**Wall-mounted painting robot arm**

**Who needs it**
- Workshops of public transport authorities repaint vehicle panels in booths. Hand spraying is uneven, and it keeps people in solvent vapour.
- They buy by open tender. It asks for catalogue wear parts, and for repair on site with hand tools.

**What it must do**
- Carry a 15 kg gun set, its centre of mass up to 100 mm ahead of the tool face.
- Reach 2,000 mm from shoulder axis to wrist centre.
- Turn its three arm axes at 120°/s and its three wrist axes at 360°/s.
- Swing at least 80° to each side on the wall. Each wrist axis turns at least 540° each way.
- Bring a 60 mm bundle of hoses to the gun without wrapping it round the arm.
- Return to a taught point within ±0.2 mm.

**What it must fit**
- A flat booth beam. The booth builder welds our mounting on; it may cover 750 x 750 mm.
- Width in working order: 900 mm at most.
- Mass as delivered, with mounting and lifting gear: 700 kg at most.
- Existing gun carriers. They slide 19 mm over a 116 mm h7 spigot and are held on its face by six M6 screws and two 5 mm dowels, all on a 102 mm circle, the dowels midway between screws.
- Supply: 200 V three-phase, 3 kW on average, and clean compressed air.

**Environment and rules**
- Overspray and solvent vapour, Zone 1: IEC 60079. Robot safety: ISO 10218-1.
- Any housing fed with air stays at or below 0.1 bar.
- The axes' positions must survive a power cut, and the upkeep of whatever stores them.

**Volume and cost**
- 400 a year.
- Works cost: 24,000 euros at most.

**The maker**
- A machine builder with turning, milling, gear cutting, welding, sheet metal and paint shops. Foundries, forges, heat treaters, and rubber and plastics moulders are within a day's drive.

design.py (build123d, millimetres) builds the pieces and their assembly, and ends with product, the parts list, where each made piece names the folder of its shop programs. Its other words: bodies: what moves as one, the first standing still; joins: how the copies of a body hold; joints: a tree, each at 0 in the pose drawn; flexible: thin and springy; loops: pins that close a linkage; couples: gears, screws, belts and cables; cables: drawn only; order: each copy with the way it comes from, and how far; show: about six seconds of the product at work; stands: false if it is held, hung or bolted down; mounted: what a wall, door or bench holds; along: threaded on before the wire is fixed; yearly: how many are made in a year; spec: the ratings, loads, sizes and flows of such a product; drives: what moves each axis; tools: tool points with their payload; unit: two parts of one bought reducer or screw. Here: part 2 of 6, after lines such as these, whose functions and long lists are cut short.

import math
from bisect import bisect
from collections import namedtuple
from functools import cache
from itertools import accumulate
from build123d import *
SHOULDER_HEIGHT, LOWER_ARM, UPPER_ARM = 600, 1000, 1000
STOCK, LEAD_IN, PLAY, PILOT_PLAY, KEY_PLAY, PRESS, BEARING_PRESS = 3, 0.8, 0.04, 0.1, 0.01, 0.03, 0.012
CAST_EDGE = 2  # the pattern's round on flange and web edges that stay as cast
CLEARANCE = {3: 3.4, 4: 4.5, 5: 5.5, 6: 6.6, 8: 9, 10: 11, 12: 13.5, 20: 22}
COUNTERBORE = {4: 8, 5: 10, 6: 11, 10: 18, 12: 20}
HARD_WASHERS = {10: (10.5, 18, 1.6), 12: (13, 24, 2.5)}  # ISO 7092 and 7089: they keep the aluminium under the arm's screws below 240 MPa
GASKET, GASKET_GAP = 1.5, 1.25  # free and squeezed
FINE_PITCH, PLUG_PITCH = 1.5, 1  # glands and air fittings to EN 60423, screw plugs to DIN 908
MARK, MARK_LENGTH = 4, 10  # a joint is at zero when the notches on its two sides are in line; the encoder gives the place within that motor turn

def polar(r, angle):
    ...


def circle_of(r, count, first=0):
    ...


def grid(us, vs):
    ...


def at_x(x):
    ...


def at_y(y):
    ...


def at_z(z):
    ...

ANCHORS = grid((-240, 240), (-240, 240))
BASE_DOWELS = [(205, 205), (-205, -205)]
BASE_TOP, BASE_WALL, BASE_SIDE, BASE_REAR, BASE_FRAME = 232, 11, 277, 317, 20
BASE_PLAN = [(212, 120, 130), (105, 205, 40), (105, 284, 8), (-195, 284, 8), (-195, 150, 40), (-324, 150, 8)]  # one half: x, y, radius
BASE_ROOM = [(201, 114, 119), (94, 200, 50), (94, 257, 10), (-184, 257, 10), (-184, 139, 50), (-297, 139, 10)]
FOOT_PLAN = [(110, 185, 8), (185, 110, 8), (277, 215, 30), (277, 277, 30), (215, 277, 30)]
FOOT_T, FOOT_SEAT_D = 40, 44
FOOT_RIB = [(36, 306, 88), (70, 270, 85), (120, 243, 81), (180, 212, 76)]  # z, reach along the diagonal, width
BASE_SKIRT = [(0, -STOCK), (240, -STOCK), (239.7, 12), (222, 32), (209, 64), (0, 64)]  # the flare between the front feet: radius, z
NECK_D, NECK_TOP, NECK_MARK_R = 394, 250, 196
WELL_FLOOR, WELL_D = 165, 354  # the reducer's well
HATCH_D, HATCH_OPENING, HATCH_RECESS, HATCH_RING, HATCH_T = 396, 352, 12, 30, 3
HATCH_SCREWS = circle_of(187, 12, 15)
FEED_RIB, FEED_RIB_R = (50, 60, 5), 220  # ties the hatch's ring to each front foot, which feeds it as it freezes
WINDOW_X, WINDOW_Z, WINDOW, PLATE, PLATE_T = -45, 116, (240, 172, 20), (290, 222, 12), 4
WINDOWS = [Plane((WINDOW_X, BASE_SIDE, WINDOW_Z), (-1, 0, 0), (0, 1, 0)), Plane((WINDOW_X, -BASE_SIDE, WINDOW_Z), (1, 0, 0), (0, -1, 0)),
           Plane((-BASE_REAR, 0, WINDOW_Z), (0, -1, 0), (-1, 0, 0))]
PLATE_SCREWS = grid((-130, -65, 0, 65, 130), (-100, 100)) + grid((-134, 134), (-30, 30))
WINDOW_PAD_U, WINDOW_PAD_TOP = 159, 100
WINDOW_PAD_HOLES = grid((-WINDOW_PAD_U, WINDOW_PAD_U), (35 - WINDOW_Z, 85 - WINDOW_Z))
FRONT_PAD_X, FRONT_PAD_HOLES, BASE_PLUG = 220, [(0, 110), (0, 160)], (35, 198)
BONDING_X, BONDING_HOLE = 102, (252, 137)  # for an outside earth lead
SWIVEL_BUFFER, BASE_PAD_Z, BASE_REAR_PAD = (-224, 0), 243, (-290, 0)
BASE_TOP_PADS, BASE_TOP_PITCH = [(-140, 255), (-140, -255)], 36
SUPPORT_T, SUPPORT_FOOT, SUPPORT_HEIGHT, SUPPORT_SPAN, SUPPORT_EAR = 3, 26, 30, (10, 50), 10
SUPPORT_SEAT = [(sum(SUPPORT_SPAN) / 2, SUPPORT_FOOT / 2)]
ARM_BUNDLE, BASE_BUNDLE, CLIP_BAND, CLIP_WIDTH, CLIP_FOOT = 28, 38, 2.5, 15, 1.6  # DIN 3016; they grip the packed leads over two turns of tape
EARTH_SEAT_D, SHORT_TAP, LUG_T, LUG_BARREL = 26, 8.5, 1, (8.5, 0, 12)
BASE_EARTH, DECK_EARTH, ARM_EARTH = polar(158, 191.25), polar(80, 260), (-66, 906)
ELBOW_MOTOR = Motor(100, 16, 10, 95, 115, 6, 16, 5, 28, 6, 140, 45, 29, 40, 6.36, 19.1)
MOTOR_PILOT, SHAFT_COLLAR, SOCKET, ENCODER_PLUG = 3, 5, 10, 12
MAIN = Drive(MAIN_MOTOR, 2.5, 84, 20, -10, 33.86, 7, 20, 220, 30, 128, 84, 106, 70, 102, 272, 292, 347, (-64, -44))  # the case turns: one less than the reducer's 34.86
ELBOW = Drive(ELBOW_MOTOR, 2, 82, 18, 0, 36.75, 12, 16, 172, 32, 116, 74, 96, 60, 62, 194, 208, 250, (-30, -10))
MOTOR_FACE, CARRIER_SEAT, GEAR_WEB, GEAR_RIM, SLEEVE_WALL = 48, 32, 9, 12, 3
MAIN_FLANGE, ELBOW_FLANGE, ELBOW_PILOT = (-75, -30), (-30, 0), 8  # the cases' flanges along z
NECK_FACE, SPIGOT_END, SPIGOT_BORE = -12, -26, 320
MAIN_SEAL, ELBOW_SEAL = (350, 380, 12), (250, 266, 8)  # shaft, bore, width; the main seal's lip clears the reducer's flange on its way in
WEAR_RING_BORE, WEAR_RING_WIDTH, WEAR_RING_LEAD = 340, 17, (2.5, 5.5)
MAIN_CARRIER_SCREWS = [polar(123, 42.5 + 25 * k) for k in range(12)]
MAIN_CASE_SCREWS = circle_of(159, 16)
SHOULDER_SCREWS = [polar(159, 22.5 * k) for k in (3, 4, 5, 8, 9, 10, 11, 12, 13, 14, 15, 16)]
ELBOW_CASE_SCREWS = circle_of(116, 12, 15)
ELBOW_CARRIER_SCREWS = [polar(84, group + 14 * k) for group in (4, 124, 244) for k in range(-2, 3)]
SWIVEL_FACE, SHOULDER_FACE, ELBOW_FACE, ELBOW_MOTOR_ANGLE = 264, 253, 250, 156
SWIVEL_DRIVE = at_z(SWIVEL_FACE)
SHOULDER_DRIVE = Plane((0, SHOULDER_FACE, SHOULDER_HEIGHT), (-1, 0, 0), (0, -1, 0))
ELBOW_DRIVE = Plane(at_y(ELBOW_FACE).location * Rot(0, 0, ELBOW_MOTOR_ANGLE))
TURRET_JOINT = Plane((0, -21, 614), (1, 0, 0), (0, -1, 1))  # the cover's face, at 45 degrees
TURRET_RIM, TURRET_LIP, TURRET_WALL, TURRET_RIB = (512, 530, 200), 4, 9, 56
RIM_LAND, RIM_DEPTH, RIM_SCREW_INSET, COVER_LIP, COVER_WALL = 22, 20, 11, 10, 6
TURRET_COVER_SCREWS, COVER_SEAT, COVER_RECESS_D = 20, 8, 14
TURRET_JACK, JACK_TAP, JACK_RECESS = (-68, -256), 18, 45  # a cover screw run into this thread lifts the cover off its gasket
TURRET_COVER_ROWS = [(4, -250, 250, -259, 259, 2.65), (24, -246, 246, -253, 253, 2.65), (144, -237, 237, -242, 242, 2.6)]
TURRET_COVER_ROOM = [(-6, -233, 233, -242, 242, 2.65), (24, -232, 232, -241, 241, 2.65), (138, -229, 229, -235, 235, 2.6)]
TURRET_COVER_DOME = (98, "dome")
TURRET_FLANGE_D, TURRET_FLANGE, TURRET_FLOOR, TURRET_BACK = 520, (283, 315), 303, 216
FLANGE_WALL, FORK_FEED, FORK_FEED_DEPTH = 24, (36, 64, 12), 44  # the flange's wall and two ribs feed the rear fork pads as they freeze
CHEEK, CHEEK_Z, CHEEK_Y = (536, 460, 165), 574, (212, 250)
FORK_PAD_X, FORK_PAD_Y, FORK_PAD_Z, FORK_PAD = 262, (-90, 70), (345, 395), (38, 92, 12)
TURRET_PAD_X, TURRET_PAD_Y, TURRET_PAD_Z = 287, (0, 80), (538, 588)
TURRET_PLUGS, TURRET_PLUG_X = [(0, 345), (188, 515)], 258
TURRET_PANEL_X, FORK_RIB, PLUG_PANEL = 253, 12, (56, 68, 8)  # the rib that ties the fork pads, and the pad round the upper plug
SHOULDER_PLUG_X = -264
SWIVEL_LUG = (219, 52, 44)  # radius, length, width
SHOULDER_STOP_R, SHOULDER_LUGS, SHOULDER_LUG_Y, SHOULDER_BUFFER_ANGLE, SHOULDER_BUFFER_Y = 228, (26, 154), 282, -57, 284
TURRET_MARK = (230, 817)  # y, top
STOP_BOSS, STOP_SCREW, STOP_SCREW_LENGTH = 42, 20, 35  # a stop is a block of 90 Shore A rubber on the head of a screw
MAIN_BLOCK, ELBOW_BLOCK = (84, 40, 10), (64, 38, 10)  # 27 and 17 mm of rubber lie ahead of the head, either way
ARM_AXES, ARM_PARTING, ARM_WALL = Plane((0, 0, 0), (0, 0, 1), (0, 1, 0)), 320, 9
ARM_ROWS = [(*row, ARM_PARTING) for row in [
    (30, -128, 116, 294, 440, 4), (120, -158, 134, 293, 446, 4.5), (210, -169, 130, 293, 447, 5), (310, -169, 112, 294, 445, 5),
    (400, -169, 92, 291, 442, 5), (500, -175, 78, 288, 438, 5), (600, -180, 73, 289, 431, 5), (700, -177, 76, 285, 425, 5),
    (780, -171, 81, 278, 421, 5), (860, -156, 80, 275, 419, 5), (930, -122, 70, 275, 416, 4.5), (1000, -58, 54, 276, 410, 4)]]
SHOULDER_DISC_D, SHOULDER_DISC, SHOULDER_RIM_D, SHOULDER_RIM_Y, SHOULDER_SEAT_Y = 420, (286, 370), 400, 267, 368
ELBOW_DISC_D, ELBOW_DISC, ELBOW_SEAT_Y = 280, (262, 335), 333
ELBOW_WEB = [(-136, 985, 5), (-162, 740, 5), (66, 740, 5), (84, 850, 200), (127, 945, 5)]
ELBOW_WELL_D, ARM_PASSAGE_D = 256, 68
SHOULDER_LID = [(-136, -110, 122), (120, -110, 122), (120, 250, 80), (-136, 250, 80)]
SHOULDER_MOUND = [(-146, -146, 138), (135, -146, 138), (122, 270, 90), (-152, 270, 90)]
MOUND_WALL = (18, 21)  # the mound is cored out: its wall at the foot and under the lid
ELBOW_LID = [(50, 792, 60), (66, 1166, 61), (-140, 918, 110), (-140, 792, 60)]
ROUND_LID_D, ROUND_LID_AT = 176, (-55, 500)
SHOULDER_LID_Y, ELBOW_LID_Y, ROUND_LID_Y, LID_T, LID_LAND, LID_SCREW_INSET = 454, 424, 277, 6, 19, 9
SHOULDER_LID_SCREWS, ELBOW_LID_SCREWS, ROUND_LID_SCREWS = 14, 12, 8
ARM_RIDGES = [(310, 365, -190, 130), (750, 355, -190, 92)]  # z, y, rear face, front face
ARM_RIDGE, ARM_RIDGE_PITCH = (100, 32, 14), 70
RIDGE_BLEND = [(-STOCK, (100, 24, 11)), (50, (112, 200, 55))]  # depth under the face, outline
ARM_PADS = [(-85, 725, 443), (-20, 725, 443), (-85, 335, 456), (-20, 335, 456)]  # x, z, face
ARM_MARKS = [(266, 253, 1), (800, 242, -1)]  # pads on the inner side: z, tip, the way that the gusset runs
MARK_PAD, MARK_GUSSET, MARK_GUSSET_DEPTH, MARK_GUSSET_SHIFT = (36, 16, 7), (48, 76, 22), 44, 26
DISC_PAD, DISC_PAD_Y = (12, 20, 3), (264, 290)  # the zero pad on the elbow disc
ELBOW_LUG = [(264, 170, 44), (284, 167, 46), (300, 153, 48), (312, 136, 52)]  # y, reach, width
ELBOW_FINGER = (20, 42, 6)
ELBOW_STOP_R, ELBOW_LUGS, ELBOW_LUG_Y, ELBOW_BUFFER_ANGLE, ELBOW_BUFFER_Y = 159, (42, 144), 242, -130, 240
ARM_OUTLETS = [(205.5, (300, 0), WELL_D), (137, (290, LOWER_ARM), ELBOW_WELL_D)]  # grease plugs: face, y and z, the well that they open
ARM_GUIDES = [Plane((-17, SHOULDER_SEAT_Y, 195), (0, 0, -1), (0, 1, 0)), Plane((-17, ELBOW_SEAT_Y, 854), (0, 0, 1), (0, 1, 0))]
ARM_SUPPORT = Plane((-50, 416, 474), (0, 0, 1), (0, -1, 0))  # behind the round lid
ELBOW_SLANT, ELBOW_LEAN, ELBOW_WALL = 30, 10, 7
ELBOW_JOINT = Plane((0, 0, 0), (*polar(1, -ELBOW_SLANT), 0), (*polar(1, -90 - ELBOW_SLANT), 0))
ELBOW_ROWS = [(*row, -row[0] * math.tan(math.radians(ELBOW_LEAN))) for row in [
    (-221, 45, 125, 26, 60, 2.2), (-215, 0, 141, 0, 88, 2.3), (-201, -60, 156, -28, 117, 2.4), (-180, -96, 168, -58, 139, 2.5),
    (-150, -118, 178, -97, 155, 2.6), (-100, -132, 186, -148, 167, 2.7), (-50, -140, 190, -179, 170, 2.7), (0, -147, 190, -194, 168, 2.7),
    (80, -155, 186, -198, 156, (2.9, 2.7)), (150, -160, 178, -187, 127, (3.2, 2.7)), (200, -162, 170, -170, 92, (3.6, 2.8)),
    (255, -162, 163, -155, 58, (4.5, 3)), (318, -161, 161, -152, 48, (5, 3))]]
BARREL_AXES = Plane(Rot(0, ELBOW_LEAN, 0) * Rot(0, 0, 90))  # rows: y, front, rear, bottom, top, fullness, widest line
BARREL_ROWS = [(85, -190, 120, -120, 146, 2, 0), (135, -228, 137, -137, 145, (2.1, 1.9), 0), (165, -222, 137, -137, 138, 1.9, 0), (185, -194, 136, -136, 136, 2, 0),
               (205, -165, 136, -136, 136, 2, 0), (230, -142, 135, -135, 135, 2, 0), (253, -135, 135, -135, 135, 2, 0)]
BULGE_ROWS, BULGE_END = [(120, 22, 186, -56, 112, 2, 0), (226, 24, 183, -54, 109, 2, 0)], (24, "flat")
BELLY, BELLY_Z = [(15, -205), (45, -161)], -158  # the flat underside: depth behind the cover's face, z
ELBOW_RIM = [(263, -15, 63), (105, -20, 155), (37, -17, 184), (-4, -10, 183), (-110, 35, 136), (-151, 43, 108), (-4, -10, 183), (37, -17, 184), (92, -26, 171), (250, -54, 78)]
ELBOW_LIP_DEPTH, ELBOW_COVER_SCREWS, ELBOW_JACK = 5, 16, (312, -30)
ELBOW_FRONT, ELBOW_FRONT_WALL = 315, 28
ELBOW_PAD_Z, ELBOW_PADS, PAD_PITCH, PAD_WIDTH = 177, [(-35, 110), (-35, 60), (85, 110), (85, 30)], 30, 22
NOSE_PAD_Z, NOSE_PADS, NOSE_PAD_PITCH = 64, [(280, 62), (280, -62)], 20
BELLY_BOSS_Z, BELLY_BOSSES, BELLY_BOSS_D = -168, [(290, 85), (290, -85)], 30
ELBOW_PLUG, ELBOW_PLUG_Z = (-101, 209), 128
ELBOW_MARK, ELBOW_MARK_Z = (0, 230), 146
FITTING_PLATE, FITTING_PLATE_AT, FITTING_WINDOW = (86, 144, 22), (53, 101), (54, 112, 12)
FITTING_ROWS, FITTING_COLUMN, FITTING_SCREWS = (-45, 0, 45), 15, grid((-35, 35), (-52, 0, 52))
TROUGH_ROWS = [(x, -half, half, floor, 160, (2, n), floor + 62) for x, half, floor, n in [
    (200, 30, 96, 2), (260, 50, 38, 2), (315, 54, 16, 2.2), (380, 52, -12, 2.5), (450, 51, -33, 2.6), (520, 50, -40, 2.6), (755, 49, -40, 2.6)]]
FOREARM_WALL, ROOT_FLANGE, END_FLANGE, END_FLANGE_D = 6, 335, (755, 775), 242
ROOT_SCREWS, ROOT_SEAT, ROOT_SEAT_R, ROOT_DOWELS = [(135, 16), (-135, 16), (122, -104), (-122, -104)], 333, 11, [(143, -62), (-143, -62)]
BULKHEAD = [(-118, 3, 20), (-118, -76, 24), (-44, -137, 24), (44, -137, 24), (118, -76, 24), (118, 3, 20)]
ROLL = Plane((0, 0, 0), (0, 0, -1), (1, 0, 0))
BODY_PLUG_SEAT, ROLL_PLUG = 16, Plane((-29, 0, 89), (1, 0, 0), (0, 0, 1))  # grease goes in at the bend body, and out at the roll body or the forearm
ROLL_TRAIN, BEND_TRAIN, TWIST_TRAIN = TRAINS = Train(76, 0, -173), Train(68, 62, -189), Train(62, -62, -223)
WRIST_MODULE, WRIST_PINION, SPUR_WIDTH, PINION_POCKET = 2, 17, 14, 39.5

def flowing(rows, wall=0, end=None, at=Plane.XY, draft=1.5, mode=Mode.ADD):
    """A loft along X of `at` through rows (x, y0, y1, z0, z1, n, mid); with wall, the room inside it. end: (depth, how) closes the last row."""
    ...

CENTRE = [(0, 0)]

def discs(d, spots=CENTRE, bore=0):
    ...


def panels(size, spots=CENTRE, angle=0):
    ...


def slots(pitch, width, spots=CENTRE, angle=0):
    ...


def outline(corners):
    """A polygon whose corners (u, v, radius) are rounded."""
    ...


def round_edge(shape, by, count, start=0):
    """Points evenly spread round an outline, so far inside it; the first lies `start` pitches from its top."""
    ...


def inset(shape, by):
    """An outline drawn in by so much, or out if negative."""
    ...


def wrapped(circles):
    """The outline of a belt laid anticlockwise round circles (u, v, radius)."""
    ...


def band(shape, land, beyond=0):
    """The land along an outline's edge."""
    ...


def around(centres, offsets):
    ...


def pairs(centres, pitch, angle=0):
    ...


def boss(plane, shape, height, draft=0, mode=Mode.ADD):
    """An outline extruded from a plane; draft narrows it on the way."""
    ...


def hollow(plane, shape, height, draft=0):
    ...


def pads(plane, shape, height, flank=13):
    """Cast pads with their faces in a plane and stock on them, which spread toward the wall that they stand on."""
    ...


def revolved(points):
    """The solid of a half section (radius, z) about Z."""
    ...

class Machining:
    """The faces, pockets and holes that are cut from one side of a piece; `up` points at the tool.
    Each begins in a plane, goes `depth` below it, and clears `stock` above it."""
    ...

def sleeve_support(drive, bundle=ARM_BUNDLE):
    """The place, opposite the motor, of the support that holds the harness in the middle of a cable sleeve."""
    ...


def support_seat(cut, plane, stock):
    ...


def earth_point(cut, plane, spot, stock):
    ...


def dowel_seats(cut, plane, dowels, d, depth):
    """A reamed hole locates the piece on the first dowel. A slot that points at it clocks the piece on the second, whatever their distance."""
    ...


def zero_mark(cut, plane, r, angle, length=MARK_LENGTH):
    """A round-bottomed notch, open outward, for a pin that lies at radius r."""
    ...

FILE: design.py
def zero_pad(cut, plane, top, length):
    """The top of a cast pad straight above a joint, milled from the side, and its notch."""
    cut.pocket("Zero pad", plane, slots(40, PAD_WIDTH, [(0, top + PAD_WIDTH / 2)]), length)
    zero_mark(cut, plane, top, 90)


def grease_port(plane, drilled):
    """A sunk plug's seat and thread in a wrist body."""
    with Machining("Grease port", plane.z_dir) as cut:
        cut.seat("Plug seat", plane, CENTRE, BODY_PLUG_SEAT, 11)
        cut.tap("Grease port", plane, CENTRE, 10, 13, drilled, PLUG_PITCH)


def motor_spot(drive):
    return polar(drive.module * (drive.wheel + drive.pinion) / 2, drive.angle)


def motor_screws(motor):
    return circle_of(motor.pcd / 2, 4, 45)


SHAFT_SPOTS = [polar(WRIST_MODULE * (train.teeth + WRIST_PINION) / 2, train.angle) for train in TRAINS]
KEEPER_PLACES = [Pos(*spot) * Rot(0, 0, train.angle) for spot, train in zip(SHAFT_SPOTS, TRAINS)]


def pinion_room(train):
    """Where along axis 4 the room for a pinion's teeth ends, and its tip bearing begins."""
    return train.z + SPUR_WIDTH + 3


def along_forearm(x):
    """The plane across axis 4, x ahead of axis 3."""
    return ROLL.offset(x)


# ---- Base


def both_halves(half):
    return outline(half + [(x, -y, r) for x, y, r in reversed(half)])


def swivel_stop_boss():
    return slots(20, STOP_BOSS, around([SWIVEL_BUFFER], [(10, 0)]))


def front_pad():
    (_, low), (_, high) = FRONT_PAD_HOLES
    return slots(high - low, PAD_WIDTH, [(0, (low + high) / 2)], 90)


@cache
def base_outside():
    with BuildPart() as part:
        boss(at_z(-STOCK), both_halves(BASE_PLAN), BASE_TOP + STOCK, 1)
        fillet(part.edges().group_by(Axis.Z)[-1], 3.5)
        add(revolved(BASE_SKIRT))
        for quarter in range(4):
            turn = Rot(0, 0, 90 * quarter)
            boss(at_z(-STOCK), turn * outline(FOOT_PLAN), FOOT_T + 2 * STOCK, 3)
            loft([at_z(z) * (turn * panels((140, width, 24), [polar(reach - 70, 45)], 45)) for z, reach, width in FOOT_RIB])
        boss(at_z(BASE_TOP - 1), discs(NECK_D), NECK_TOP + STOCK - BASE_TOP + 1, 1.5)
        for window in WINDOWS:
            foot = Plane(window.origin - Vector(0, 0, WINDOW_Z + STOCK), window.x_dir, (0, 0, 1))
            boss(foot, panels((34, 36, 6), grid((4 - WINDOW_PAD_U, WINDOW_PAD_U - 4), [12])), WINDOW_PAD_TOP + STOCK, 1.5)
            split(bisect_by=window.offset(STOCK - 0.5), keep=Keep.BOTTOM)
        pads(at_z(NECK_TOP), swivel_stop_boss(), BASE_TOP - NECK_TOP - 2)
        pads(at_z(BASE_PAD_Z), discs(PAD_WIDTH, [BASE_REAR_PAD]), -13)
        pads(at_z(BASE_PAD_Z), slots(BASE_TOP_PITCH, PAD_WIDTH, BASE_TOP_PADS), -13)
        pads(at_x(FRONT_PAD_X), front_pad(), -16)
        pads(at_x(FRONT_PAD_X), discs(PAD_WIDTH, [BASE_PLUG]), -16)
    return part.part


@cache
def base_room():
    seat = SWIVEL_FACE + MAIN_FLANGE[0]
    with BuildPart() as part:
        boss(at_z(BASE_WALL), both_halves(BASE_ROOM), BASE_TOP - 2 * BASE_WALL, 1)
        hollow(at_z(WELL_FLOOR), discs(NECK_D + 12), BASE_TOP)
        hollow(at_z(0), discs(HATCH_D + 24), HATCH_RING)
        for angle in (45, -45):
            hollow(at_z(0), panels(FEED_RIB, [polar(FEED_RIB_R, angle)], angle), HATCH_RING)
        hollow(at_z(NECK_TOP), swivel_stop_boss(), -STOP_SCREW_LENGTH - 19)
        boss(at_z(-STOCK - 1), discs(HATCH_OPENING), HATCH_RING + 2 * STOCK)
        boss(at_z(WELL_FLOOR - 1), discs(MAIN.pilot_d - 2 * STOCK), seat - WELL_FLOOR + 2 * STOCK)
        boss(at_z(seat + STOCK), discs(WELL_D - 2 * STOCK), NECK_TOP - seat + 1)
        for window in WINDOWS:
            boss(window.offset(-BASE_FRAME - 8), panels(WINDOW), BASE_FRAME + 18)
    return part.part


def make_base():
    seat = SWIVEL_FACE + MAIN_FLANGE[0]
    _, seal_d, seal_width = MAIN_SEAL
    with BuildPart() as part:
        add(base_outside())
        add(base_room(), mode=Mode.SUBTRACT)
        with Machining("Underside", (0, 0, -1)) as cut:
            cut.face("Mounting face", at_z(0), panels((BASE_REAR + BASE_SIDE + 10, 2 * BASE_SIDE + 14, 10), [((BASE_SIDE - BASE_REAR) / 2 - 3, 0)]))
            cut.bore("Hatch recess", at_z(0), HATCH_D + 4, HATCH_RECESS, cored=HATCH_OPENING)
            cut.tap("Hatch screws", at_z(HATCH_RECESS), HATCH_SCREWS, 6, 11)
            cut.seat("Reducer screw seats", at_z(WELL_FLOOR + 2), MAIN_CASE_SCREWS, COUNTERBORE[12], 2)
            cut.seat("Earth seat", at_z(WELL_FLOOR + 2), [BASE_EARTH], EARTH_SEAT_D, 2)
            cut.tap("Earth screw", at_z(WELL_FLOOR + 2), [BASE_EARTH], 6, SHORT_TAP)
            dowel_seats(cut, at_z(0), BASE_DOWELS, 12, 17)
            cut.drill("Anchor holes", at_z(0), ANCHORS, CLEARANCE[20], FOOT_T + STOCK + 1)
        with Machining("Top", (0, 0, 1)) as cut:
            cut.face("Neck", at_z(NECK_TOP), discs(NECK_D, bore=WELL_D - 2 * STOCK))
            cut.bore("Seal seat", at_z(NECK_TOP), seal_d, seal_width, cored=WELL_D - 2 * STOCK)
            cut.bore("Reducer well", at_z(NECK_TOP - seal_width), WELL_D, NECK_TOP - seal_width - seat, cored=MAIN.pilot_d - 2 * STOCK)
            cut.bore("Reducer pilot", at_z(seat), MAIN.pilot_d, seat - WELL_FLOOR + 1, cored=MAIN.pilot_d - 2 * STOCK)
            cut.drill("Reducer screws", at_z(seat), MAIN_CASE_SCREWS, CLEARANCE[12], seat - WELL_FLOOR)
            cut.pocket("Buffer seat", at_z(NECK_TOP), inset(swivel_stop_boss(), -3), stock=STOCK)
            cut.tap("Stop screw", at_z(NECK_TOP), [SWIVEL_BUFFER], STOP_SCREW, STOP_SCREW_LENGTH + 4)
            cut.face("Top pads", at_z(BASE_PAD_Z), slots(BASE_TOP_PITCH, PAD_WIDTH, BASE_TOP_PADS))
            cut.seat("Rear pad", at_z(BASE_PAD_Z), [BASE_REAR_PAD], PAD_WIDTH + 3, STOCK)
            cut.tap("Top pad holes", at_z(BASE_PAD_Z), [*pairs(BASE_TOP_PADS, BASE_TOP_PITCH), BASE_REAR_PAD], 8, 12)
            zero_mark(cut, at_z(NECK_TOP), NECK_MARK_R, -90)
        with Machining("Feet", (0, 0, 1)) as cut:
            cut.bore("Washer seats", at_z(FOOT_T), FOOT_SEAT_D, 0, ANCHORS, cored=CLEARANCE[20], stock=STOCK, lead=0)
        for name, window in zip(("Left", "Right", "Rear"), WINDOWS):
            with Machining(f"{name} window", window.z_dir) as cut:
                cut.face("Frame", window, band(panels((2 * WINDOW_PAD_U + 32, BASE_TOP + 48, 66)), 58, 14))
                cut.tap("Plate screws", window, PLATE_SCREWS, 6, 13)
                cut.tap("Pad holes", window, WINDOW_PAD_HOLES, 8, 20)
        with Machining("Front", (1, 0, 0)) as cut:
            cut.face("Front pad", at_x(FRONT_PAD_X), front_pad())
            cut.seat("Grease plug seat", at_x(FRONT_PAD_X), [BASE_PLUG], PAD_WIDTH + 3, STOCK)
            cut.tap("Pad holes", at_x(FRONT_PAD_X), FRONT_PAD_HOLES, 8, 12)
            cut.tap("Grease outlet", at_x(FRONT_PAD_X), [BASE_PLUG], 10, 10, 49, PLUG_PITCH)
            cut.seat("Bonding seat", at_x(BONDING_X), [BONDING_HOLE], BODY_PLUG_SEAT, 2)
            cut.tap("Bonding screw", at_x(BONDING_X), [BONDING_HOLE], 5, 5.5)
    return part.part


# ---- Turret


def turret_shell(by):
    """The mitred trunk under the cover's rim, upright below it and level behind it, so far inside the rim."""
    width, length, radius = (TURRET_RIM[0] - 2 * by, TURRET_RIM[1] - 2 * by, TURRET_RIM[2] - by)
    with BuildPart() as part:
        extrude(TURRET_JOINT * panels((width, 2 * length, radius), [(0, length / 2)]), 2 * length, dir=(0, 0, -1))
        extrude(TURRET_JOINT * panels((width, 2 * length, radius), [(0, -length / 2)]), 2 * length, dir=(0, 1, 0), mode=Mode.INTERSECT)
    return part.part


def shoulder_spot(r, angle):
    u, v = polar(r, angle)
    return u, v + SHOULDER_HEIGHT


def fork_pads():
    return panels(FORK_PAD, grid(FORK_PAD_Y, [sum(FORK_PAD_Z) / 2]))


def fork_rib():
    return slots(FORK_PAD_Y[1] - FORK_PAD_Y[0], FORK_RIB, [(sum(FORK_PAD_Y) / 2, FORK_PAD_Z[1] + FORK_RIB)])


def turret_pads():
    return slots(TURRET_PAD_Z[1] - TURRET_PAD_Z[0], PAD_WIDTH, grid(TURRET_PAD_Y, [sum(TURRET_PAD_Z) / 2]), 90)


@cache
def turret_outside():
    with BuildPart() as part:
        add(turret_shell(TURRET_LIP))
        split(bisect_by=at_z(TURRET_FLOOR))
        split(bisect_by=at_y(TURRET_BACK))
        boss(TURRET_JOINT.offset(STOCK), panels(TURRET_RIM), -STOCK - COVER_LIP)
        with BuildPart() as cheek:
            boss(at_y(CHEEK_Y[0]), panels(CHEEK, [(0, CHEEK_Z)]), CHEEK_Y[0] - CHEEK_Y[1])
            fillet(cheek.edges().filter_by(Plane.XZ), 8)
        with BuildPart() as flange:
            boss(at_z(TURRET_FLANGE[0]), discs(TURRET_FLANGE_D), TURRET_FLANGE[1] - TURRET_FLANGE[0])
            fillet(flange.edges().filter_by(GeomType.CIRCLE), 4)
        for drive in (SWIVEL_DRIVE, SHOULDER_DRIVE):
            boss(drive.offset(NECK_FACE - STOCK), discs(NECK_D), TURRET_FLANGE[0] - NECK_TOP + STOCK)
            boss(drive.offset(SPIGOT_END - STOCK), discs(WEAR_RING_BORE + 2 * STOCK), -SPIGOT_END)
        boss(at_z(TURRET_FLANGE[0] + 1), panels((*SWIVEL_LUG[1:], 8), [(SWIVEL_LUG[0], 0)]), NECK_TOP + STOCK - TURRET_FLANGE[0])
        for angle in SHOULDER_LUGS:
            boss(at_y(CHEEK_Y[1] - 10), panels((34, 44, 8), [shoulder_spot(SHOULDER_STOP_R, angle)], angle), CHEEK_Y[1] - 10 - SHOULDER_LUG_Y)
        pads(at_z(TURRET_MARK[1]), panels((30, 16, 4), [(0, TURRET_MARK[0])]), -20)
        for side in (1, -1):
            pads(at_x(side * FORK_PAD_X), fork_pads(), -side * 30, 4)
            pads(at_x(side * TURRET_PAD_X), turret_pads(), -side * 40, 4)
            pads(at_x(side * TURRET_PANEL_X), fork_rib(), -side * 10)
        pads(at_x(TURRET_PANEL_X), panels(PLUG_PANEL, TURRET_PLUGS[1:]), -6)
        pads(at_x(TURRET_PLUG_X), discs(PAD_WIDTH + 4, TURRET_PLUGS), -12)
    return part.part


def motor_pad(drive, margin):
    size = drive.motor.frame + 2 * margin
    return panels((size, size, drive.motor.corner + margin), [motor_spot(drive)])


@cache
def turret_room():
    wall = TURRET_LIP + TURRET_WALL
    with BuildPart() as part:
        boss(at_z(TURRET_FLANGE[1] + 1), panels((600, 600, 10), [(0, SHOULDER_FACE - MOTOR_FACE - STOCK - 301)]), 600)
        boss(at_z(TURRET_FLANGE[0] + 12), discs(TURRET_FLANGE_D - 2 * FLANGE_WALL), 30)
        split(bisect_by=at_y(SHOULDER_FACE - MOTOR_FACE - STOCK - 1))
        boss(at_y(CHEEK_Y[1] - 12), inset(panels(CHEEK, [(0, CHEEK_Z)]), 16), 60)
        add(turret_shell(wall), mode=Mode.INTERSECT)
        hollow(TURRET_JOINT.offset(1), band(panels(TURRET_RIM), RIM_LAND, 40), -RIM_DEPTH - 1)
        boss(TURRET_JOINT.offset(-1), inset(panels(TURRET_RIM), RIM_LAND), STOCK + 2)
        for drive in (SWIVEL_DRIVE, SHOULDER_DRIVE):
            boss(drive.offset(2), discs(NECK_D - 24), MOTOR_FACE)
            hollow(drive, discs(MAIN.carrier_d + 10), MOTOR_FACE + STOCK)
            hollow(drive, motor_pad(MAIN, 0), MOTOR_FACE + STOCK)
            hollow(drive, panels((TURRET_FLANGE_D, TURRET_RIB, 4), [(0, motor_spot(MAIN)[1] / 2)]), MOTOR_FACE - STOCK)  # it carries the grease passage
            boss(drive, discs(MAIN.sleeve_d - 2 * STOCK), MOTOR_FACE + 3 * STOCK)
            boss(drive.offset(MAIN.pocket_z - STOCK), discs(MAIN.pocket_d - 2 * STOCK), -MAIN.pocket_z - 1)
            boss(drive.offset(-STOCK), discs(MAIN.carrier_d - 2 * STOCK), NECK_FACE - 1)
            boss(drive.offset(NECK_FACE - STOCK), discs(SPIGOT_BORE - 2 * STOCK), SPIGOT_END - NECK_FACE - 1)
        for side in (1, -1):
            hollow(at_x(side * FORK_PAD_X), fork_pads(), -side * 32)
        hollow(at_x(-FORK_PAD_X), panels(FORK_FEED, grid(FORK_PAD_Y, TURRET_FLANGE[1:])), FORK_FEED_DEPTH)
    return part.part


def sleeve_seat(cut, plane, drive):
    """The cable sleeve's bore, in line with the reducer's pilot."""
    cut.bore("Sleeve seat", plane.offset(drive.pocket_z), drive.sleeve_d, MOTOR_FACE + STOCK + 1 - drive.pocket_z, cored=drive.sleeve_d - 2 * STOCK, lead=0)


def motor_seat(cut, plane, drive):
    """The motor's face, pilot and screws, the pinion's room and the face under the cable sleeve's collar."""
    face, spot, motor = plane.offset(MOTOR_FACE), [motor_spot(drive)], drive.motor
    cut.bore("Motor pilot", face, motor.pilot, MOTOR_PILOT + 1, spot, stock=STOCK)
    cut.pocket("Motor face", face, motor_pad(drive, 3), stock=STOCK, cored=discs(motor.pilot, spot))
    cut.bore("Pinion room", face.offset(-MOTOR_PILOT - 1), drive.module * (drive.pinion + 4), MOTOR_FACE - MOTOR_PILOT - drive.gear_z + 1 + 2 * (drive is ELBOW), spot)
    cut.bore("Sleeve collar seat", face, drive.sleeve_d + 14, 0, cored=drive.sleeve_d - 2 * STOCK, stock=STOCK, lead=0)
    holes = around(spot, motor_screws(motor))
    if drive is MAIN:  # the inner two run out into the gear room; the outer two are blind, and stop short of the casting's skin
        holes.sort(key=lambda hole: math.hypot(*hole))
        cut.tap("Inner motor screws", face, holes[:2], motor.screw, 22, drilled=26)
        cut.tap("Outer motor screws", face, holes[2:], motor.screw, 20, drilled=23)
    else:
        cut.tap("Motor screws", face, holes, motor.screw, 12, drilled=17)


def make_turret():
    rim = panels(TURRET_RIM)
    with BuildPart() as part:
        add(turret_outside())
        add(turret_room(), mode=Mode.SUBTRACT)
        for name, drive in (("Swivel", SWIVEL_DRIVE), ("Shoulder", SHOULDER_DRIVE)):
            with Machining(f"{name} reducer side", -drive.z_dir) as cut:
                end = drive.offset(SPIGOT_END)
                cut.face("Spigot end", end, discs(WEAR_RING_BORE + 2 * STOCK, bore=SPIGOT_BORE - 2 * STOCK))
                cut.pocket("Wear ring seat", end, discs(NECK_D + 4, bore=WEAR_RING_BORE - PILOT_PLAY), NECK_FACE - SPIGOT_END)
                cut.bore("Spigot bore", end, SPIGOT_BORE, NECK_FACE - SPIGOT_END, cored=MAIN.carrier_d - 2 * STOCK)
                cut.bore("Carrier pilot", drive.offset(NECK_FACE), MAIN.carrier_d, -NECK_FACE, cored=MAIN.pocket_d - 2 * STOCK)
                cut.bore("Gear room", drive, MAIN.pocket_d, MAIN.pocket_z, cored=MAIN.sleeve_d - 2 * STOCK)
                sleeve_seat(cut, drive, MAIN)
                cut.drill("Carrier screws", drive, MAIN_CARRIER_SCREWS, CLEARANCE[12], MOTOR_FACE - 10)
                if drive is SWIVEL_DRIVE:
                    zero_mark(cut, drive.offset(NECK_FACE), NECK_MARK_R, -90)
                else:
                    zero_pad(cut, at_y(TURRET_MARK[0] + MARK_LENGTH), TURRET_MARK[1], 2 * MARK_LENGTH)
        for name, drive, bundle in (("Swivel", SWIVEL_DRIVE, BASE_BUNDLE), ("Shoulder", SHOULDER_DRIVE, ARM_BUNDLE)):
            with Machining(f"{name} motor side", drive.z_dir) as cut:
                motor_seat(cut, drive, MAIN)
                support_seat(cut, sleeve_support(drive, bundle), STOCK)
                if drive is SWIVEL_DRIVE:
                    earth_point(cut, drive.offset(MOTOR_FACE), DECK_EARTH, STOCK)
                cut.seat("Carrier screw seats", drive.offset(CARRIER_SEAT), MAIN_CARRIER_SCREWS, COUNTERBORE[12], MOTOR_FACE + STOCK - CARRIER_SEAT)
        for name, side in (("Front", 1), ("Rear", -1)):
            with Machining(name, (side, 0, 0)) as cut:
                cut.face("Equipment pads", at_x(side * TURRET_PAD_X), turret_pads())
                cut.face("Bracket pads", at_x(side * FORK_PAD_X), fork_pads())
                cut.tap("Equipment holes", at_x(side * TURRET_PAD_X), grid(TURRET_PAD_Y, TURRET_PAD_Z), 8, 20)
                cut.tap("Bracket screws", at_x(side * FORK_PAD_X), grid(FORK_PAD_Y, FORK_PAD_Z), 12, 19)
                plane, spot = TURRET_GREASE[side]
                cut.seat("Grease plug seat", plane, [spot], COUNTERBORE[12], 5)
                cut.tap("Grease inlet", plane, [spot], 10, 10, abs(plane.origin.X) - motor_spot(MAIN)[0] - 29, PLUG_PITCH)
                if side > 0:
                    cut.bore("Test plug seats", at_x(TURRET_PLUG_X), PAD_WIDTH + 10, 0, TURRET_PLUGS, stock=STOCK, lead=0)
                    cut.tap("Pressure test ports", at_x(TURRET_PLUG_X), TURRET_PLUGS, 10, 10, 23, PLUG_PITCH)
        with Machining("Cover face", TURRET_JOINT.z_dir) as cut:
            cut.face("Rim", TURRET_JOINT, band(rim, RIM_LAND))
            cut.tap("Cover screws", TURRET_JOINT, turret_cover_screws(), 6, 13)
    return part.part


TURRET_GREASE = {1: (at_x(TURRET_PLUG_X - 2), (motor_spot(MAIN)[1], sum(TURRET_FLANGE) / 2)),
                 -1: (at_x(SHOULDER_PLUG_X), (sum(CHEEK_Y) / 2, SHOULDER_HEIGHT - motor_spot(MAIN)[1]))}


@cache
def turret_cover_screws():
    return round_edge(panels(TURRET_RIM), RIM_SCREW_INSET, TURRET_COVER_SCREWS)


def scallops(rim, screws, height):
    """The recesses in a cover's wall that its screws stand in, open to the outside."""
    spans = [(Vector(screw), Vector(edge) - Vector(screw)) for screw, edge in zip(screws, round_edge(rim, -10, len(screws)))]
    recess = Solid.make_loft([at_z(z) * Wire(slots(spans[0][1].length, width).edges()) for z, width in ((COVER_LIP, COVER_RECESS_D), (height, COVER_RECESS_D + height / 25))], True)
    add([Pos(screw + out / 2) * Rot(0, 0, math.degrees(math.atan2(out.Y, out.X))) * recess for screw, out in spans], mode=Mode.SUBTRACT)


def finish_cover(rim, screws, jack):
    """A cast cover's joint face, in Plane.XY, its recessed screws and its jacking hole."""
    with Machining("Joint face", (0, 0, -1)) as cut:
        cut.face("Rim", Plane.XY, band(rim, RIM_LAND + 10, 3))
        cut.drill("Screw holes", Plane.XY, screws, CLEARANCE[6], COVER_LIP + 1)
        cut.tap("Jacking hole", Plane.XY, [jack], 6, JACK_TAP)
    with Machining("Outside", (0, 0, 1)) as cut:
        cut.seat("Screw recesses", at_z(COVER_SEAT), screws, COUNTERBORE[6], COVER_LIP - COVER_SEAT)
        cut.seat("Jacking recess", at_z(COVER_SEAT), [jack], COUNTERBORE[6], JACK_RECESS)


@cache
def turret_cover_outside():
    with BuildPart() as part:
        flowing(TURRET_COVER_ROWS, end=TURRET_COVER_DOME, at=ARM_AXES, draft=0)
        boss(at_z(-STOCK), panels(TURRET_RIM), COVER_LIP + STOCK, 2)
        scallops(panels(TURRET_RIM), turret_cover_screws(), 90)
    return part.part


@cache
def turret_cover_room():
    with BuildPart() as part:
        flowing(TURRET_COVER_ROOM, end=(TURRET_COVER_DOME[0] - COVER_WALL, "dome"), at=ARM_AXES, draft=0)
    return part.part


def make_turret_cover():
    with BuildPart() as part:
        add(turret_cover_outside())
        add(turret_cover_room(), mode=Mode.SUBTRACT)
        finish_cover(panels(TURRET_RIM), turret_cover_screws(), TURRET_JACK)
    return part.part


# ---- Lower arm

Lid = namedtuple("Lid", "shape y out screws")  # out: the way that it faces along Y
LIDS = {name: Lid(shape, y, out, round_edge(shape, LID_SCREW_INSET, *screws)) for name, shape, y, out, *screws in [
    ("Shoulder", outline(SHOULDER_LID), SHOULDER_LID_Y, 1, SHOULDER_LID_SCREWS), ("Elbow", outline(ELBOW_LID), ELBOW_LID_Y, 1, ELBOW_LID_SCREWS),
    ("Round", discs(ROUND_LID_D, [ROUND_LID_AT]), ROUND_LID_Y, -1, ROUND_LID_SCREWS, 0.5)]}
AXIS_3 = [(0, LOWER_ARM)]
SHOULDER_BUFFER = polar(SHOULDER_STOP_R, SHOULDER_BUFFER_ANGLE)


def parted(shape, y0, y1, edge=0, inner=0):
    """An outline drawn both ways from the lower arm's parting, with draft; edge rounds its outer face, and inner the other."""
    with BuildPart() as part:
        boss(at_y(ARM_PARTING), shape, ARM_PARTING - y0, 1.5)
        boss(at_y(ARM_PARTING), shape, ARM_PARTING - y1, 1.5)
        if edge:
            fillet(part.faces().sort_by(Axis.Y)[-1].edges(), edge)
        if inner:
            fillet(part.faces().sort_by(Axis.Y)[0].edges(), inner)
    add(part.part)

@cache
def lower_arm_outside():
    with BuildPart() as part:
        flowing(ARM_ROWS, at=ARM_AXES)
        parted(discs(SHOULDER_DISC_D), *SHOULDER_DISC, 16)
        boss(at_y(SHOULDER_DISC[0]), discs(SHOULDER_RIM_D), SHOULDER_DISC[0] - SHOULDER_RIM_Y + STOCK, 1.5)
        loft([at_y(SHOULDER_DISC[1] - 1) * outline(SHOULDER_MOUND), at_y(SHOULDER_LID_Y + STOCK) * LIDS["Shoulder"].shape])
        parted(discs(ELBOW_DISC_D + 3, AXIS_3), ELBOW_DISC[0] - STOCK, ELBOW_DISC[1], 13)
        parted(outline(ELBOW_WEB), ELBOW_DISC[0] + 22, ELBOW_DISC[1] - 8, 4, CAST_EDGE)
        pads(at_y(ELBOW_LID_Y), LIDS["Elbow"].shape, ELBOW_LID_Y - ARM_PARTING - 2, 2)
        pads(at_y(ROUND_LID_Y), LIDS["Round"].shape, -30, 8)
        parted(slots(30, STOP_BOSS, [polar(SHOULDER_STOP_R - 15, SHOULDER_BUFFER_ANGLE)], SHOULDER_BUFFER_ANGLE), SHOULDER_BUFFER_Y - STOCK, 348, 6)
        for angle in ELBOW_LUGS:
            loft([at_y(y) * panels((40, width, 7), around(AXIS_3, [polar(reach - 20, angle)]), angle) for y, reach, width in ELBOW_LUG])
            with BuildPart() as finger:
                boss(at_y(ELBOW_LUG[0][0]), panels(ELBOW_FINGER, around(AXIS_3, [polar(ELBOW_STOP_R, angle)]), angle), ELBOW_LUG[0][0] - ELBOW_LUG_Y, 2)
                fillet(finger.faces().sort_by(Axis.Y)[0].edges(), CAST_EDGE / 2)
        for z, y, rear, front in ARM_RIDGES:
            for x, out in ((front, 1), (rear, -1)):
                loft([at_x(x - out * depth) * panels(size, [(y, z)]) for depth, size in RIDGE_BLEND], ruled=True)
        for x, z, y in ARM_PADS:
            pads(at_y(y), slots(PAD_PITCH, PAD_WIDTH, [(x, z)], 90), 24)
        for z, y, toward in ARM_MARKS:
            loft([at_y(y - STOCK) * panels(MARK_PAD, [(0, z)]), at_y(y + MARK_GUSSET_DEPTH) * panels(MARK_GUSSET, [(0, z + toward * MARK_GUSSET_SHIFT)])], ruled=True)
        boss(at_y(DISC_PAD_Y[1]), panels(DISC_PAD, [(0, LOWER_ARM + ELBOW_MARK_Z + STOCK - DISC_PAD[1] / 2)]), DISC_PAD_Y[1] - DISC_PAD_Y[0], 1.5)
    return part.part


@cache
def lower_arm_room():
    shoulder_seat, elbow_seat = SHOULDER_FACE - MAIN_FLANGE[0], ELBOW_FACE + ELBOW.length
    with BuildPart() as part:
        flowing(ARM_ROWS, ARM_WALL, at=ARM_AXES)
        hollow(at_y(ELBOW_LID_Y), LIDS["Elbow"].shape, RIM_DEPTH)
        hollow(ARM_SUPPORT.offset(STOCK), panels((SUPPORT_SPAN[1] - SUPPORT_SPAN[0], SUPPORT_FOOT + 4, 8), SUPPORT_SEAT), -30)
        for name, floor in (("Shoulder", SHOULDER_DISC[1] - 12), ("Elbow", ELBOW_DISC[1] - 2), ("Round", ARM_PARTING)):
            lid = LIDS[name]
            boss(at_y(floor), inset(lid.shape, LID_LAND), floor - lid.y - lid.out * (STOCK + 1))
        loft([at_y(SHOULDER_DISC[1] - 11) * inset(outline(SHOULDER_MOUND), MOUND_WALL[0]), at_y(SHOULDER_LID_Y) * inset(LIDS["Shoulder"].shape, MOUND_WALL[1])])
        hollow(at_y(SHOULDER_DISC[1]), discs(WELL_D + 30, bore=MAIN.pilot_d - 2 * STOCK), 120)
        hollow(at_y(ELBOW_DISC[1]), discs(ELBOW_DISC_D - 4, AXIS_3), 120)
        boss(at_y(SHOULDER_DISC[1] - 10), discs(MAIN.pilot_d - 2 * STOCK), 60)
        boss(at_y(shoulder_seat - STOCK), discs(WELL_D - 2 * STOCK), shoulder_seat - SHOULDER_RIM_Y + 1)
        boss(at_y(elbow_seat - STOCK), discs(ELBOW_WELL_D - 2 * STOCK, AXIS_3), elbow_seat - ELBOW_DISC[0] + 1)
        hollow(at_y(elbow_seat), discs(ELBOW_WELL_D, AXIS_3, ELBOW.carrier_d - 2 * STOCK), ELBOW_PILOT + STOCK)
        boss(at_y(ELBOW_DISC[1] + 1), discs(ARM_PASSAGE_D, AXIS_3), 40)
    return part.part


def make_lower_arm():
    shoulder_seat, elbow_seat = SHOULDER_FACE - MAIN_FLANGE[0], ELBOW_FACE + ELBOW.length
    elbow_screws = around(AXIS_3, ELBOW_CARRIER_SCREWS)
    with BuildPart() as part:
        add(lower_arm_outside())
        add(lower_arm_room(), mode=Mode.SUBTRACT)
        with Machining("Outer side", (0, 1, 0)) as cut:
            for name in ("Shoulder", "Elbow"):
                cut.face(f"{name} lid face", at_y(LIDS[name].y), band(LIDS[name].shape, LID_LAND))
                cut.tap(f"{name} lid screws", at_y(LIDS[name].y), LIDS[name].screws, 6, 11)
            for x, z, y in ARM_PADS:
                cut.face("Pad", at_y(y), slots(PAD_PITCH, PAD_WIDTH, [(x, z)], 90))
                cut.tap("Pad holes", at_y(y), pairs([(x, z)], PAD_PITCH, 90), 8, 12)
            cut.seat("Shoulder screw seats", at_y(SHOULDER_SEAT_Y), SHOULDER_SCREWS, HARD_WASHERS[12][1] + 1, 26)
            cut.seat("Elbow screw seats", at_y(ELBOW_SEAT_Y), elbow_screws, HARD_WASHERS[10][1] + 1, 4)
            for support in ARM_GUIDES:
                support_seat(cut, support, 2)
            earth_point(cut, at_y(ELBOW_SEAT_Y), ARM_EARTH, 2)
        with Machining("Reducer side", (0, -1, 0)) as cut:
            cut.face("Shoulder rim", at_y(SHOULDER_RIM_Y), discs(SHOULDER_RIM_D, bore=WELL_D - 2 * STOCK))
            cut.bore("Shoulder seal seat", at_y(SHOULDER_RIM_Y), *MAIN_SEAL[1:], cored=WELL_D - 2 * STOCK)
            well = SHOULDER_RIM_Y + MAIN_SEAL[2]
            cut.bore("Shoulder well", at_y(well), WELL_D, shoulder_seat - well, cored=MAIN.pilot_d - 2 * STOCK)
            cut.bore("Shoulder pilot", at_y(shoulder_seat), MAIN.pilot_d, 18, cored=MAIN.pilot_d - 2 * STOCK)
            cut.drill("Shoulder screws", at_y(shoulder_seat), SHOULDER_SCREWS, CLEARANCE[12], SHOULDER_SEAT_Y - shoulder_seat + 1)
            cut.bore("Elbow rim", at_y(ELBOW_DISC[0]), ELBOW_DISC_D + 4, 0, AXIS_3, ELBOW_WELL_D - 2 * STOCK, STOCK, 0)
            cut.bore("Elbow seal seat", at_y(ELBOW_DISC[0]), *ELBOW_SEAL[1:], AXIS_3, ELBOW_WELL_D - 2 * STOCK)
            well = ELBOW_DISC[0] + ELBOW_SEAL[2]
            cut.bore("Elbow well", at_y(well), ELBOW_WELL_D, elbow_seat - ELBOW_PILOT - well, AXIS_3, ELBOW.carrier_d - 2 * STOCK)
            cut.bore("Elbow pilot", at_y(elbow_seat - ELBOW_PILOT), ELBOW.carrier_d, ELBOW_PILOT, AXIS_3, ARM_PASSAGE_D)
            cut.drill("Elbow screws", at_y(elbow_seat), elbow_screws, CLEARANCE[10], ELBOW_SEAT_Y - elbow_seat + 1)
            cut.face("Round lid face", at_y(ROUND_LID_Y), band(LIDS["Round"].shape, LID_LAND))
            cut.tap("Round lid screws", at_y(ROUND_LID_Y), LIDS["Round"].screws, 6, 11)
            cut.pocket("Buffer seat", at_y(SHOULDER_BUFFER_Y), inset(panels(MAIN_BLOCK, [SHOULDER_BUFFER], SHOULDER_BUFFER_ANGLE + 90), -2), stock=STOCK)
            cut.tap("Stop screw", at_y(SHOULDER_BUFFER_Y), [SHOULDER_BUFFER], STOP_SCREW, STOP_SCREW_LENGTH + 4)
            support_seat(cut, ARM_SUPPORT, STOCK)
            for z, y, _ in ARM_MARKS:
                cut.pocket("Inner pad", at_y(y), inset(panels(MARK_PAD, [(0, z)]), -6), stock=STOCK)
            zero_mark(cut, at_y(ARM_MARKS[0][1]), ARM_MARKS[0][0] - 2 * MARK, 90, MARK / 2)
            zero_pad(cut, at_y(ELBOW_DISC[0]), LOWER_ARM + ELBOW_MARK_Z, DISC_PAD_Y[1] + 1 - ELBOW_DISC[0])
        for name, side in (("Front", 1), ("Rear", -1)):
            with Machining(name, (side, 0, 0)) as cut:
                for z, y, rear, front in ARM_RIDGES:
                    face = at_x(front if side > 0 else rear)
                    cut.face("Ridge", face, panels(ARM_RIDGE, [(y, z)]))
                    cut.tap("Ridge holes", face, pairs([(y, z)], ARM_RIDGE_PITCH), 8, 12)
                for x, spot, well_d in ARM_OUTLETS if side > 0 else []:
                    cut.seat("Grease plug seat", at_x(x), [spot], COUNTERBORE[10], 5)
                    cut.tap("Grease outlet", at_x(x), [spot], 10, 11, x - well_d / 2 + 4, PLUG_PITCH)
    return part.part


# ---- Elbow housing and cover

ELBOW_BUFFER = polar(ELBOW_STOP_R, ELBOW_BUFFER_ANGLE)


@cache
def elbow_skin(wall=0):
    with BuildPart() as part:
        flowing(ELBOW_ROWS[1:] if wall else ELBOW_ROWS, wall)
    return part.part


@cache
def elbow_rim():
    """The lip in which housing and cover meet, in the plane of their joint."""
    return wrapped(ELBOW_RIM)


@cache
def elbow_cover_screws():
    return round_edge(elbow_rim(), RIM_SCREW_INSET + 4, ELBOW_COVER_SCREWS)


def belly(wall=0):
    """Flattens the underside behind the cover's rim."""
    (near, low), (far, high) = [(depth - wall / 2, z + wall) for depth, z in BELLY]
    across = Plane((0, 0, 0), -ELBOW_JOINT.z_dir, ELBOW_JOINT.x_dir)
    hollow(across.offset(-300), outline([(near, low, 2), (near, low - 30, 2), (400, low - 30, 2), (400, high, 2), (far, high, 30)]), 700)


@cache
def elbow_outside():
    with BuildPart() as part:
        add(elbow_skin())
        flowing(BARREL_ROWS, at=BARREL_AXES)
        flowing(BULGE_ROWS, end=BULGE_END, at=BARREL_AXES)
        belly()
        flowing(TROUGH_ROWS, mode=Mode.SUBTRACT)
        split(bisect_by=ELBOW_JOINT.offset(-1), keep=Keep.BOTTOM)
        boss(ELBOW_JOINT.offset(STOCK), elbow_rim(), -STOCK - ELBOW_LIP_DEPTH)
        pads(at_z(ELBOW_PAD_Z), slots(PAD_PITCH, PAD_WIDTH, ELBOW_PADS), -50, 11.5)
        pads(at_z(NOSE_PAD_Z), slots(NOSE_PAD_PITCH, PAD_WIDTH - 4, NOSE_PADS), -28)
        pads(at_z(BELLY_BOSS_Z), discs(BELLY_BOSS_D, BELLY_BOSSES), 30, 11.5)
        pads(at_z(BELLY_Z - 1), panels(FITTING_PLATE, [FITTING_PLATE_AT]), 50, 11.5)
        pads(at_z(ELBOW_PLUG_Z), discs(PAD_WIDTH, [ELBOW_PLUG]), -26, 11.5)
        pads(at_z(ELBOW_MARK_Z), discs(PAD_WIDTH, [ELBOW_MARK]), -18)
        lug = slots(60, STOP_BOSS, around([ELBOW_BUFFER], [polar(30, 90 - ELBOW_LEAN)]), 90 - ELBOW_LEAN)
        boss(at_y(ELBOW_BUFFER_Y + STOCK), lug, 44)
    return part.part


@cache
def elbow_room():
    deck = ELBOW_DRIVE.offset(MOTOR_FACE + STOCK)
    with BuildPart() as part:
        add(elbow_skin(ELBOW_WALL))
        belly(ELBOW_WALL + 10)
        flowing(TROUGH_ROWS, -ELBOW_WALL, mode=Mode.SUBTRACT)
        split(bisect_by=at_x(ELBOW_FRONT - ELBOW_FRONT_WALL), keep=Keep.BOTTOM)
        boss(deck, discs(ELBOW.pilot_d + 10), 90)
        boss(deck, discs(ELBOW_MOTOR.frame + 40, [motor_spot(ELBOW)]), 90)
        hollow(at_z(ELBOW_PAD_Z - 32), slots(PAD_PITCH, PAD_WIDTH, ELBOW_PADS), 32)
        hollow(at_z(BELLY_BOSS_Z), discs(BELLY_BOSS_D, BELLY_BOSSES), 34)
        hollow(at_x(ELBOW_FRONT), discs(COUNTERBORE[12], ROOT_SCREWS), -ELBOW_FRONT_WALL - 11)
        split(bisect_by=ELBOW_JOINT.offset(-RIM_DEPTH), keep=Keep.BOTTOM)
        boss(ELBOW_JOINT.offset(STOCK + 1), inset(elbow_rim(), RIM_LAND), -STOCK - RIM_DEPTH - 2)
        boss(at_x(ELBOW_FRONT + STOCK + 1), inset(outline(BULKHEAD), STOCK), -ELBOW_FRONT_WALL - 24)
        boss(at_z(BELLY_Z - STOCK - 2), panels(FITTING_WINDOW, [FITTING_PLATE_AT]), 70)
        boss(deck.offset(1), discs(ELBOW.sleeve_d - 2 * STOCK), -MOTOR_FACE)
        boss(ELBOW_DRIVE.offset(ELBOW.pocket_z - STOCK), discs(ELBOW.pocket_d - 2 * STOCK), -ELBOW.pocket_z - 1)
    return part.part


def make_elbow_housing():
    front = at_x(ELBOW_FRONT)
    with BuildPart() as part:
        add(elbow_outside())
        add(elbow_room(), mode=Mode.SUBTRACT)
        with Machining("Reducer side", (0, 1, 0)) as cut:
            cut.face("Barrel end", ELBOW_DRIVE, discs(2 * BARREL_ROWS[-1][2] + 2, bore=ELBOW.pocket_d - 2 * STOCK))
            cut.bore("Reducer pilot", ELBOW_DRIVE, ELBOW.pilot_d, ELBOW_PILOT + 1, cored=ELBOW.pocket_d - 2 * STOCK)
            cut.bore("Gear room", ELBOW_DRIVE.offset(ELBOW_PILOT + 1), ELBOW.pocket_d, ELBOW.pocket_z - ELBOW_PILOT - 1, cored=ELBOW.sleeve_d - 2 * STOCK)
            sleeve_seat(cut, ELBOW_DRIVE, ELBOW)
            cut.tap("Reducer screws", ELBOW_DRIVE, ELBOW_CASE_SCREWS, 10, 23)
            cut.pocket("Buffer seat", at_y(ELBOW_BUFFER_Y), inset(panels(ELBOW_BLOCK, [ELBOW_BUFFER], ELBOW_BUFFER_ANGLE + 90), -2.5), stock=STOCK)
            cut.tap("Stop screw", at_y(ELBOW_BUFFER_Y), [ELBOW_BUFFER], STOP_SCREW, STOP_SCREW_LENGTH + 4)
        with Machining("Motor side", (0, -1, 0)) as cut:
            motor_seat(cut, ELBOW_DRIVE, ELBOW)
            support_seat(cut, sleeve_support(ELBOW_DRIVE), STOCK)
            earth_point(cut, ELBOW_DRIVE.offset(MOTOR_FACE), DECK_EARTH, STOCK)
        with Machining("Front", (1, 0, 0)) as cut:
            cut.face("Forearm face", front, root_face())
            cut.pocket("Bulkhead pilot", front, inset(outline(BULKHEAD), -0.3), ELBOW_FRONT_WALL + 22, cored=inset(outline(BULKHEAD), STOCK))
            cut.tap("Forearm screws", front, ROOT_SCREWS, 12, 28)
            dowel_seats(cut, front, ROOT_DOWELS, 8, 12)
        with Machining("Top", (0, 0, 1)) as cut:
            cut.face("Equipment pads", at_z(ELBOW_PAD_Z), slots(PAD_PITCH, PAD_WIDTH, ELBOW_PADS))
            cut.tap("Equipment holes", at_z(ELBOW_PAD_Z), pairs(ELBOW_PADS, PAD_PITCH), 8, 21)
            cut.pocket("Hose clamp pads", at_z(NOSE_PAD_Z), slots(NOSE_PAD_PITCH, PAD_WIDTH, NOSE_PADS), stock=STOCK)
            cut.tap("Hose clamp holes", at_z(NOSE_PAD_Z), pairs(NOSE_PADS, NOSE_PAD_PITCH), 6, 9)
            cut.seat("Grease plug seat", at_z(ELBOW_PLUG_Z), [ELBOW_PLUG], PAD_WIDTH + 3, STOCK)
            cut.tap("Grease inlet", at_z(ELBOW_PLUG_Z), [ELBOW_PLUG], 10, 10, 84, PLUG_PITCH)
            cut.seat("Zero boss", at_z(ELBOW_MARK_Z), [ELBOW_MARK], PAD_WIDTH + 3, STOCK)
            cut.ream("Zero pin hole", at_z(ELBOW_MARK_Z), [ELBOW_MARK], MARK, 8)
        with Machining("Underside", (0, 0, -1)) as cut:
            cut.face("Bosses", at_z(BELLY_BOSS_Z), discs(BELLY_BOSS_D, BELLY_BOSSES))
            cut.tap("Boss holes", at_z(BELLY_BOSS_Z), BELLY_BOSSES, 10, 20)
            cut.pocket("Fitting plate face", at_z(BELLY_Z), inset(panels(FITTING_PLATE, [FITTING_PLATE_AT]), -3), stock=20)
            cut.tap("Fitting plate screws", at_z(BELLY_Z), around([FITTING_PLATE_AT], FITTING_SCREWS), 5, 9)
        with Machining("Cover face", ELBOW_JOINT.z_dir) as cut:
            cut.face("Rim", ELBOW_JOINT, band(elbow_rim(), RIM_LAND))
            cut.tap("Cover screws", ELBOW_JOINT, elbow_cover_screws(), 6, 13)
    return part.part


@cache
def elbow_cover_outside():
    with BuildPart() as part:
        add(ELBOW_JOINT.offset(GASKET_GAP).location.inverse() * elbow_skin())
        split(bisect_by=at_z(2))
        boss(at_z(-STOCK), elbow_rim(), COVER_LIP + STOCK, 1.5)
        scallops(elbow_rim(), elbow_cover_screws(), 130)
    return part.part


@cache
def elbow_cover_room():
    with BuildPart() as part:
        add(ELBOW_JOINT.offset(GASKET_GAP).location.inverse() * elbow_skin(ELBOW_WALL))
        split(bisect_by=at_z(-STOCK - 1))
        boss(at_z(-STOCK - 2), inset(elbow_rim(), RIM_LAND + 5), 200, 1.5, Mode.INTERSECT)
    return part.part


def make_elbow_cover():
    with BuildPart() as part:
        add(elbow_cover_outside())
        add(elbow_cover_room(), mode=Mode.SUBTRACT)
        finish_cover(elbow_rim(), elbow_cover_screws(), ELBOW_JACK)
    return part.part


# ---- Forearm


def root_face():
    _, y0, y1, z0, z1, *_ = ELBOW_ROWS[-1]
    return panels((y1 - y0, z1 - z0, 30), [(0, (z0 + z1) / 2)])


def root_scallops(wall=0):
    """The recesses in which the root screws are reached, open to the side."""
    size, reach = 80, 14 + wall
    spots = [(y + math.copysign(size / 2 - reach, y), z + math.copysign(size / 2 - reach, z)) for y, z in ROOT_SCREWS]
    hollow(at_x(ROOT_FLANGE - wall), panels((size, size, reach), spots), 190)
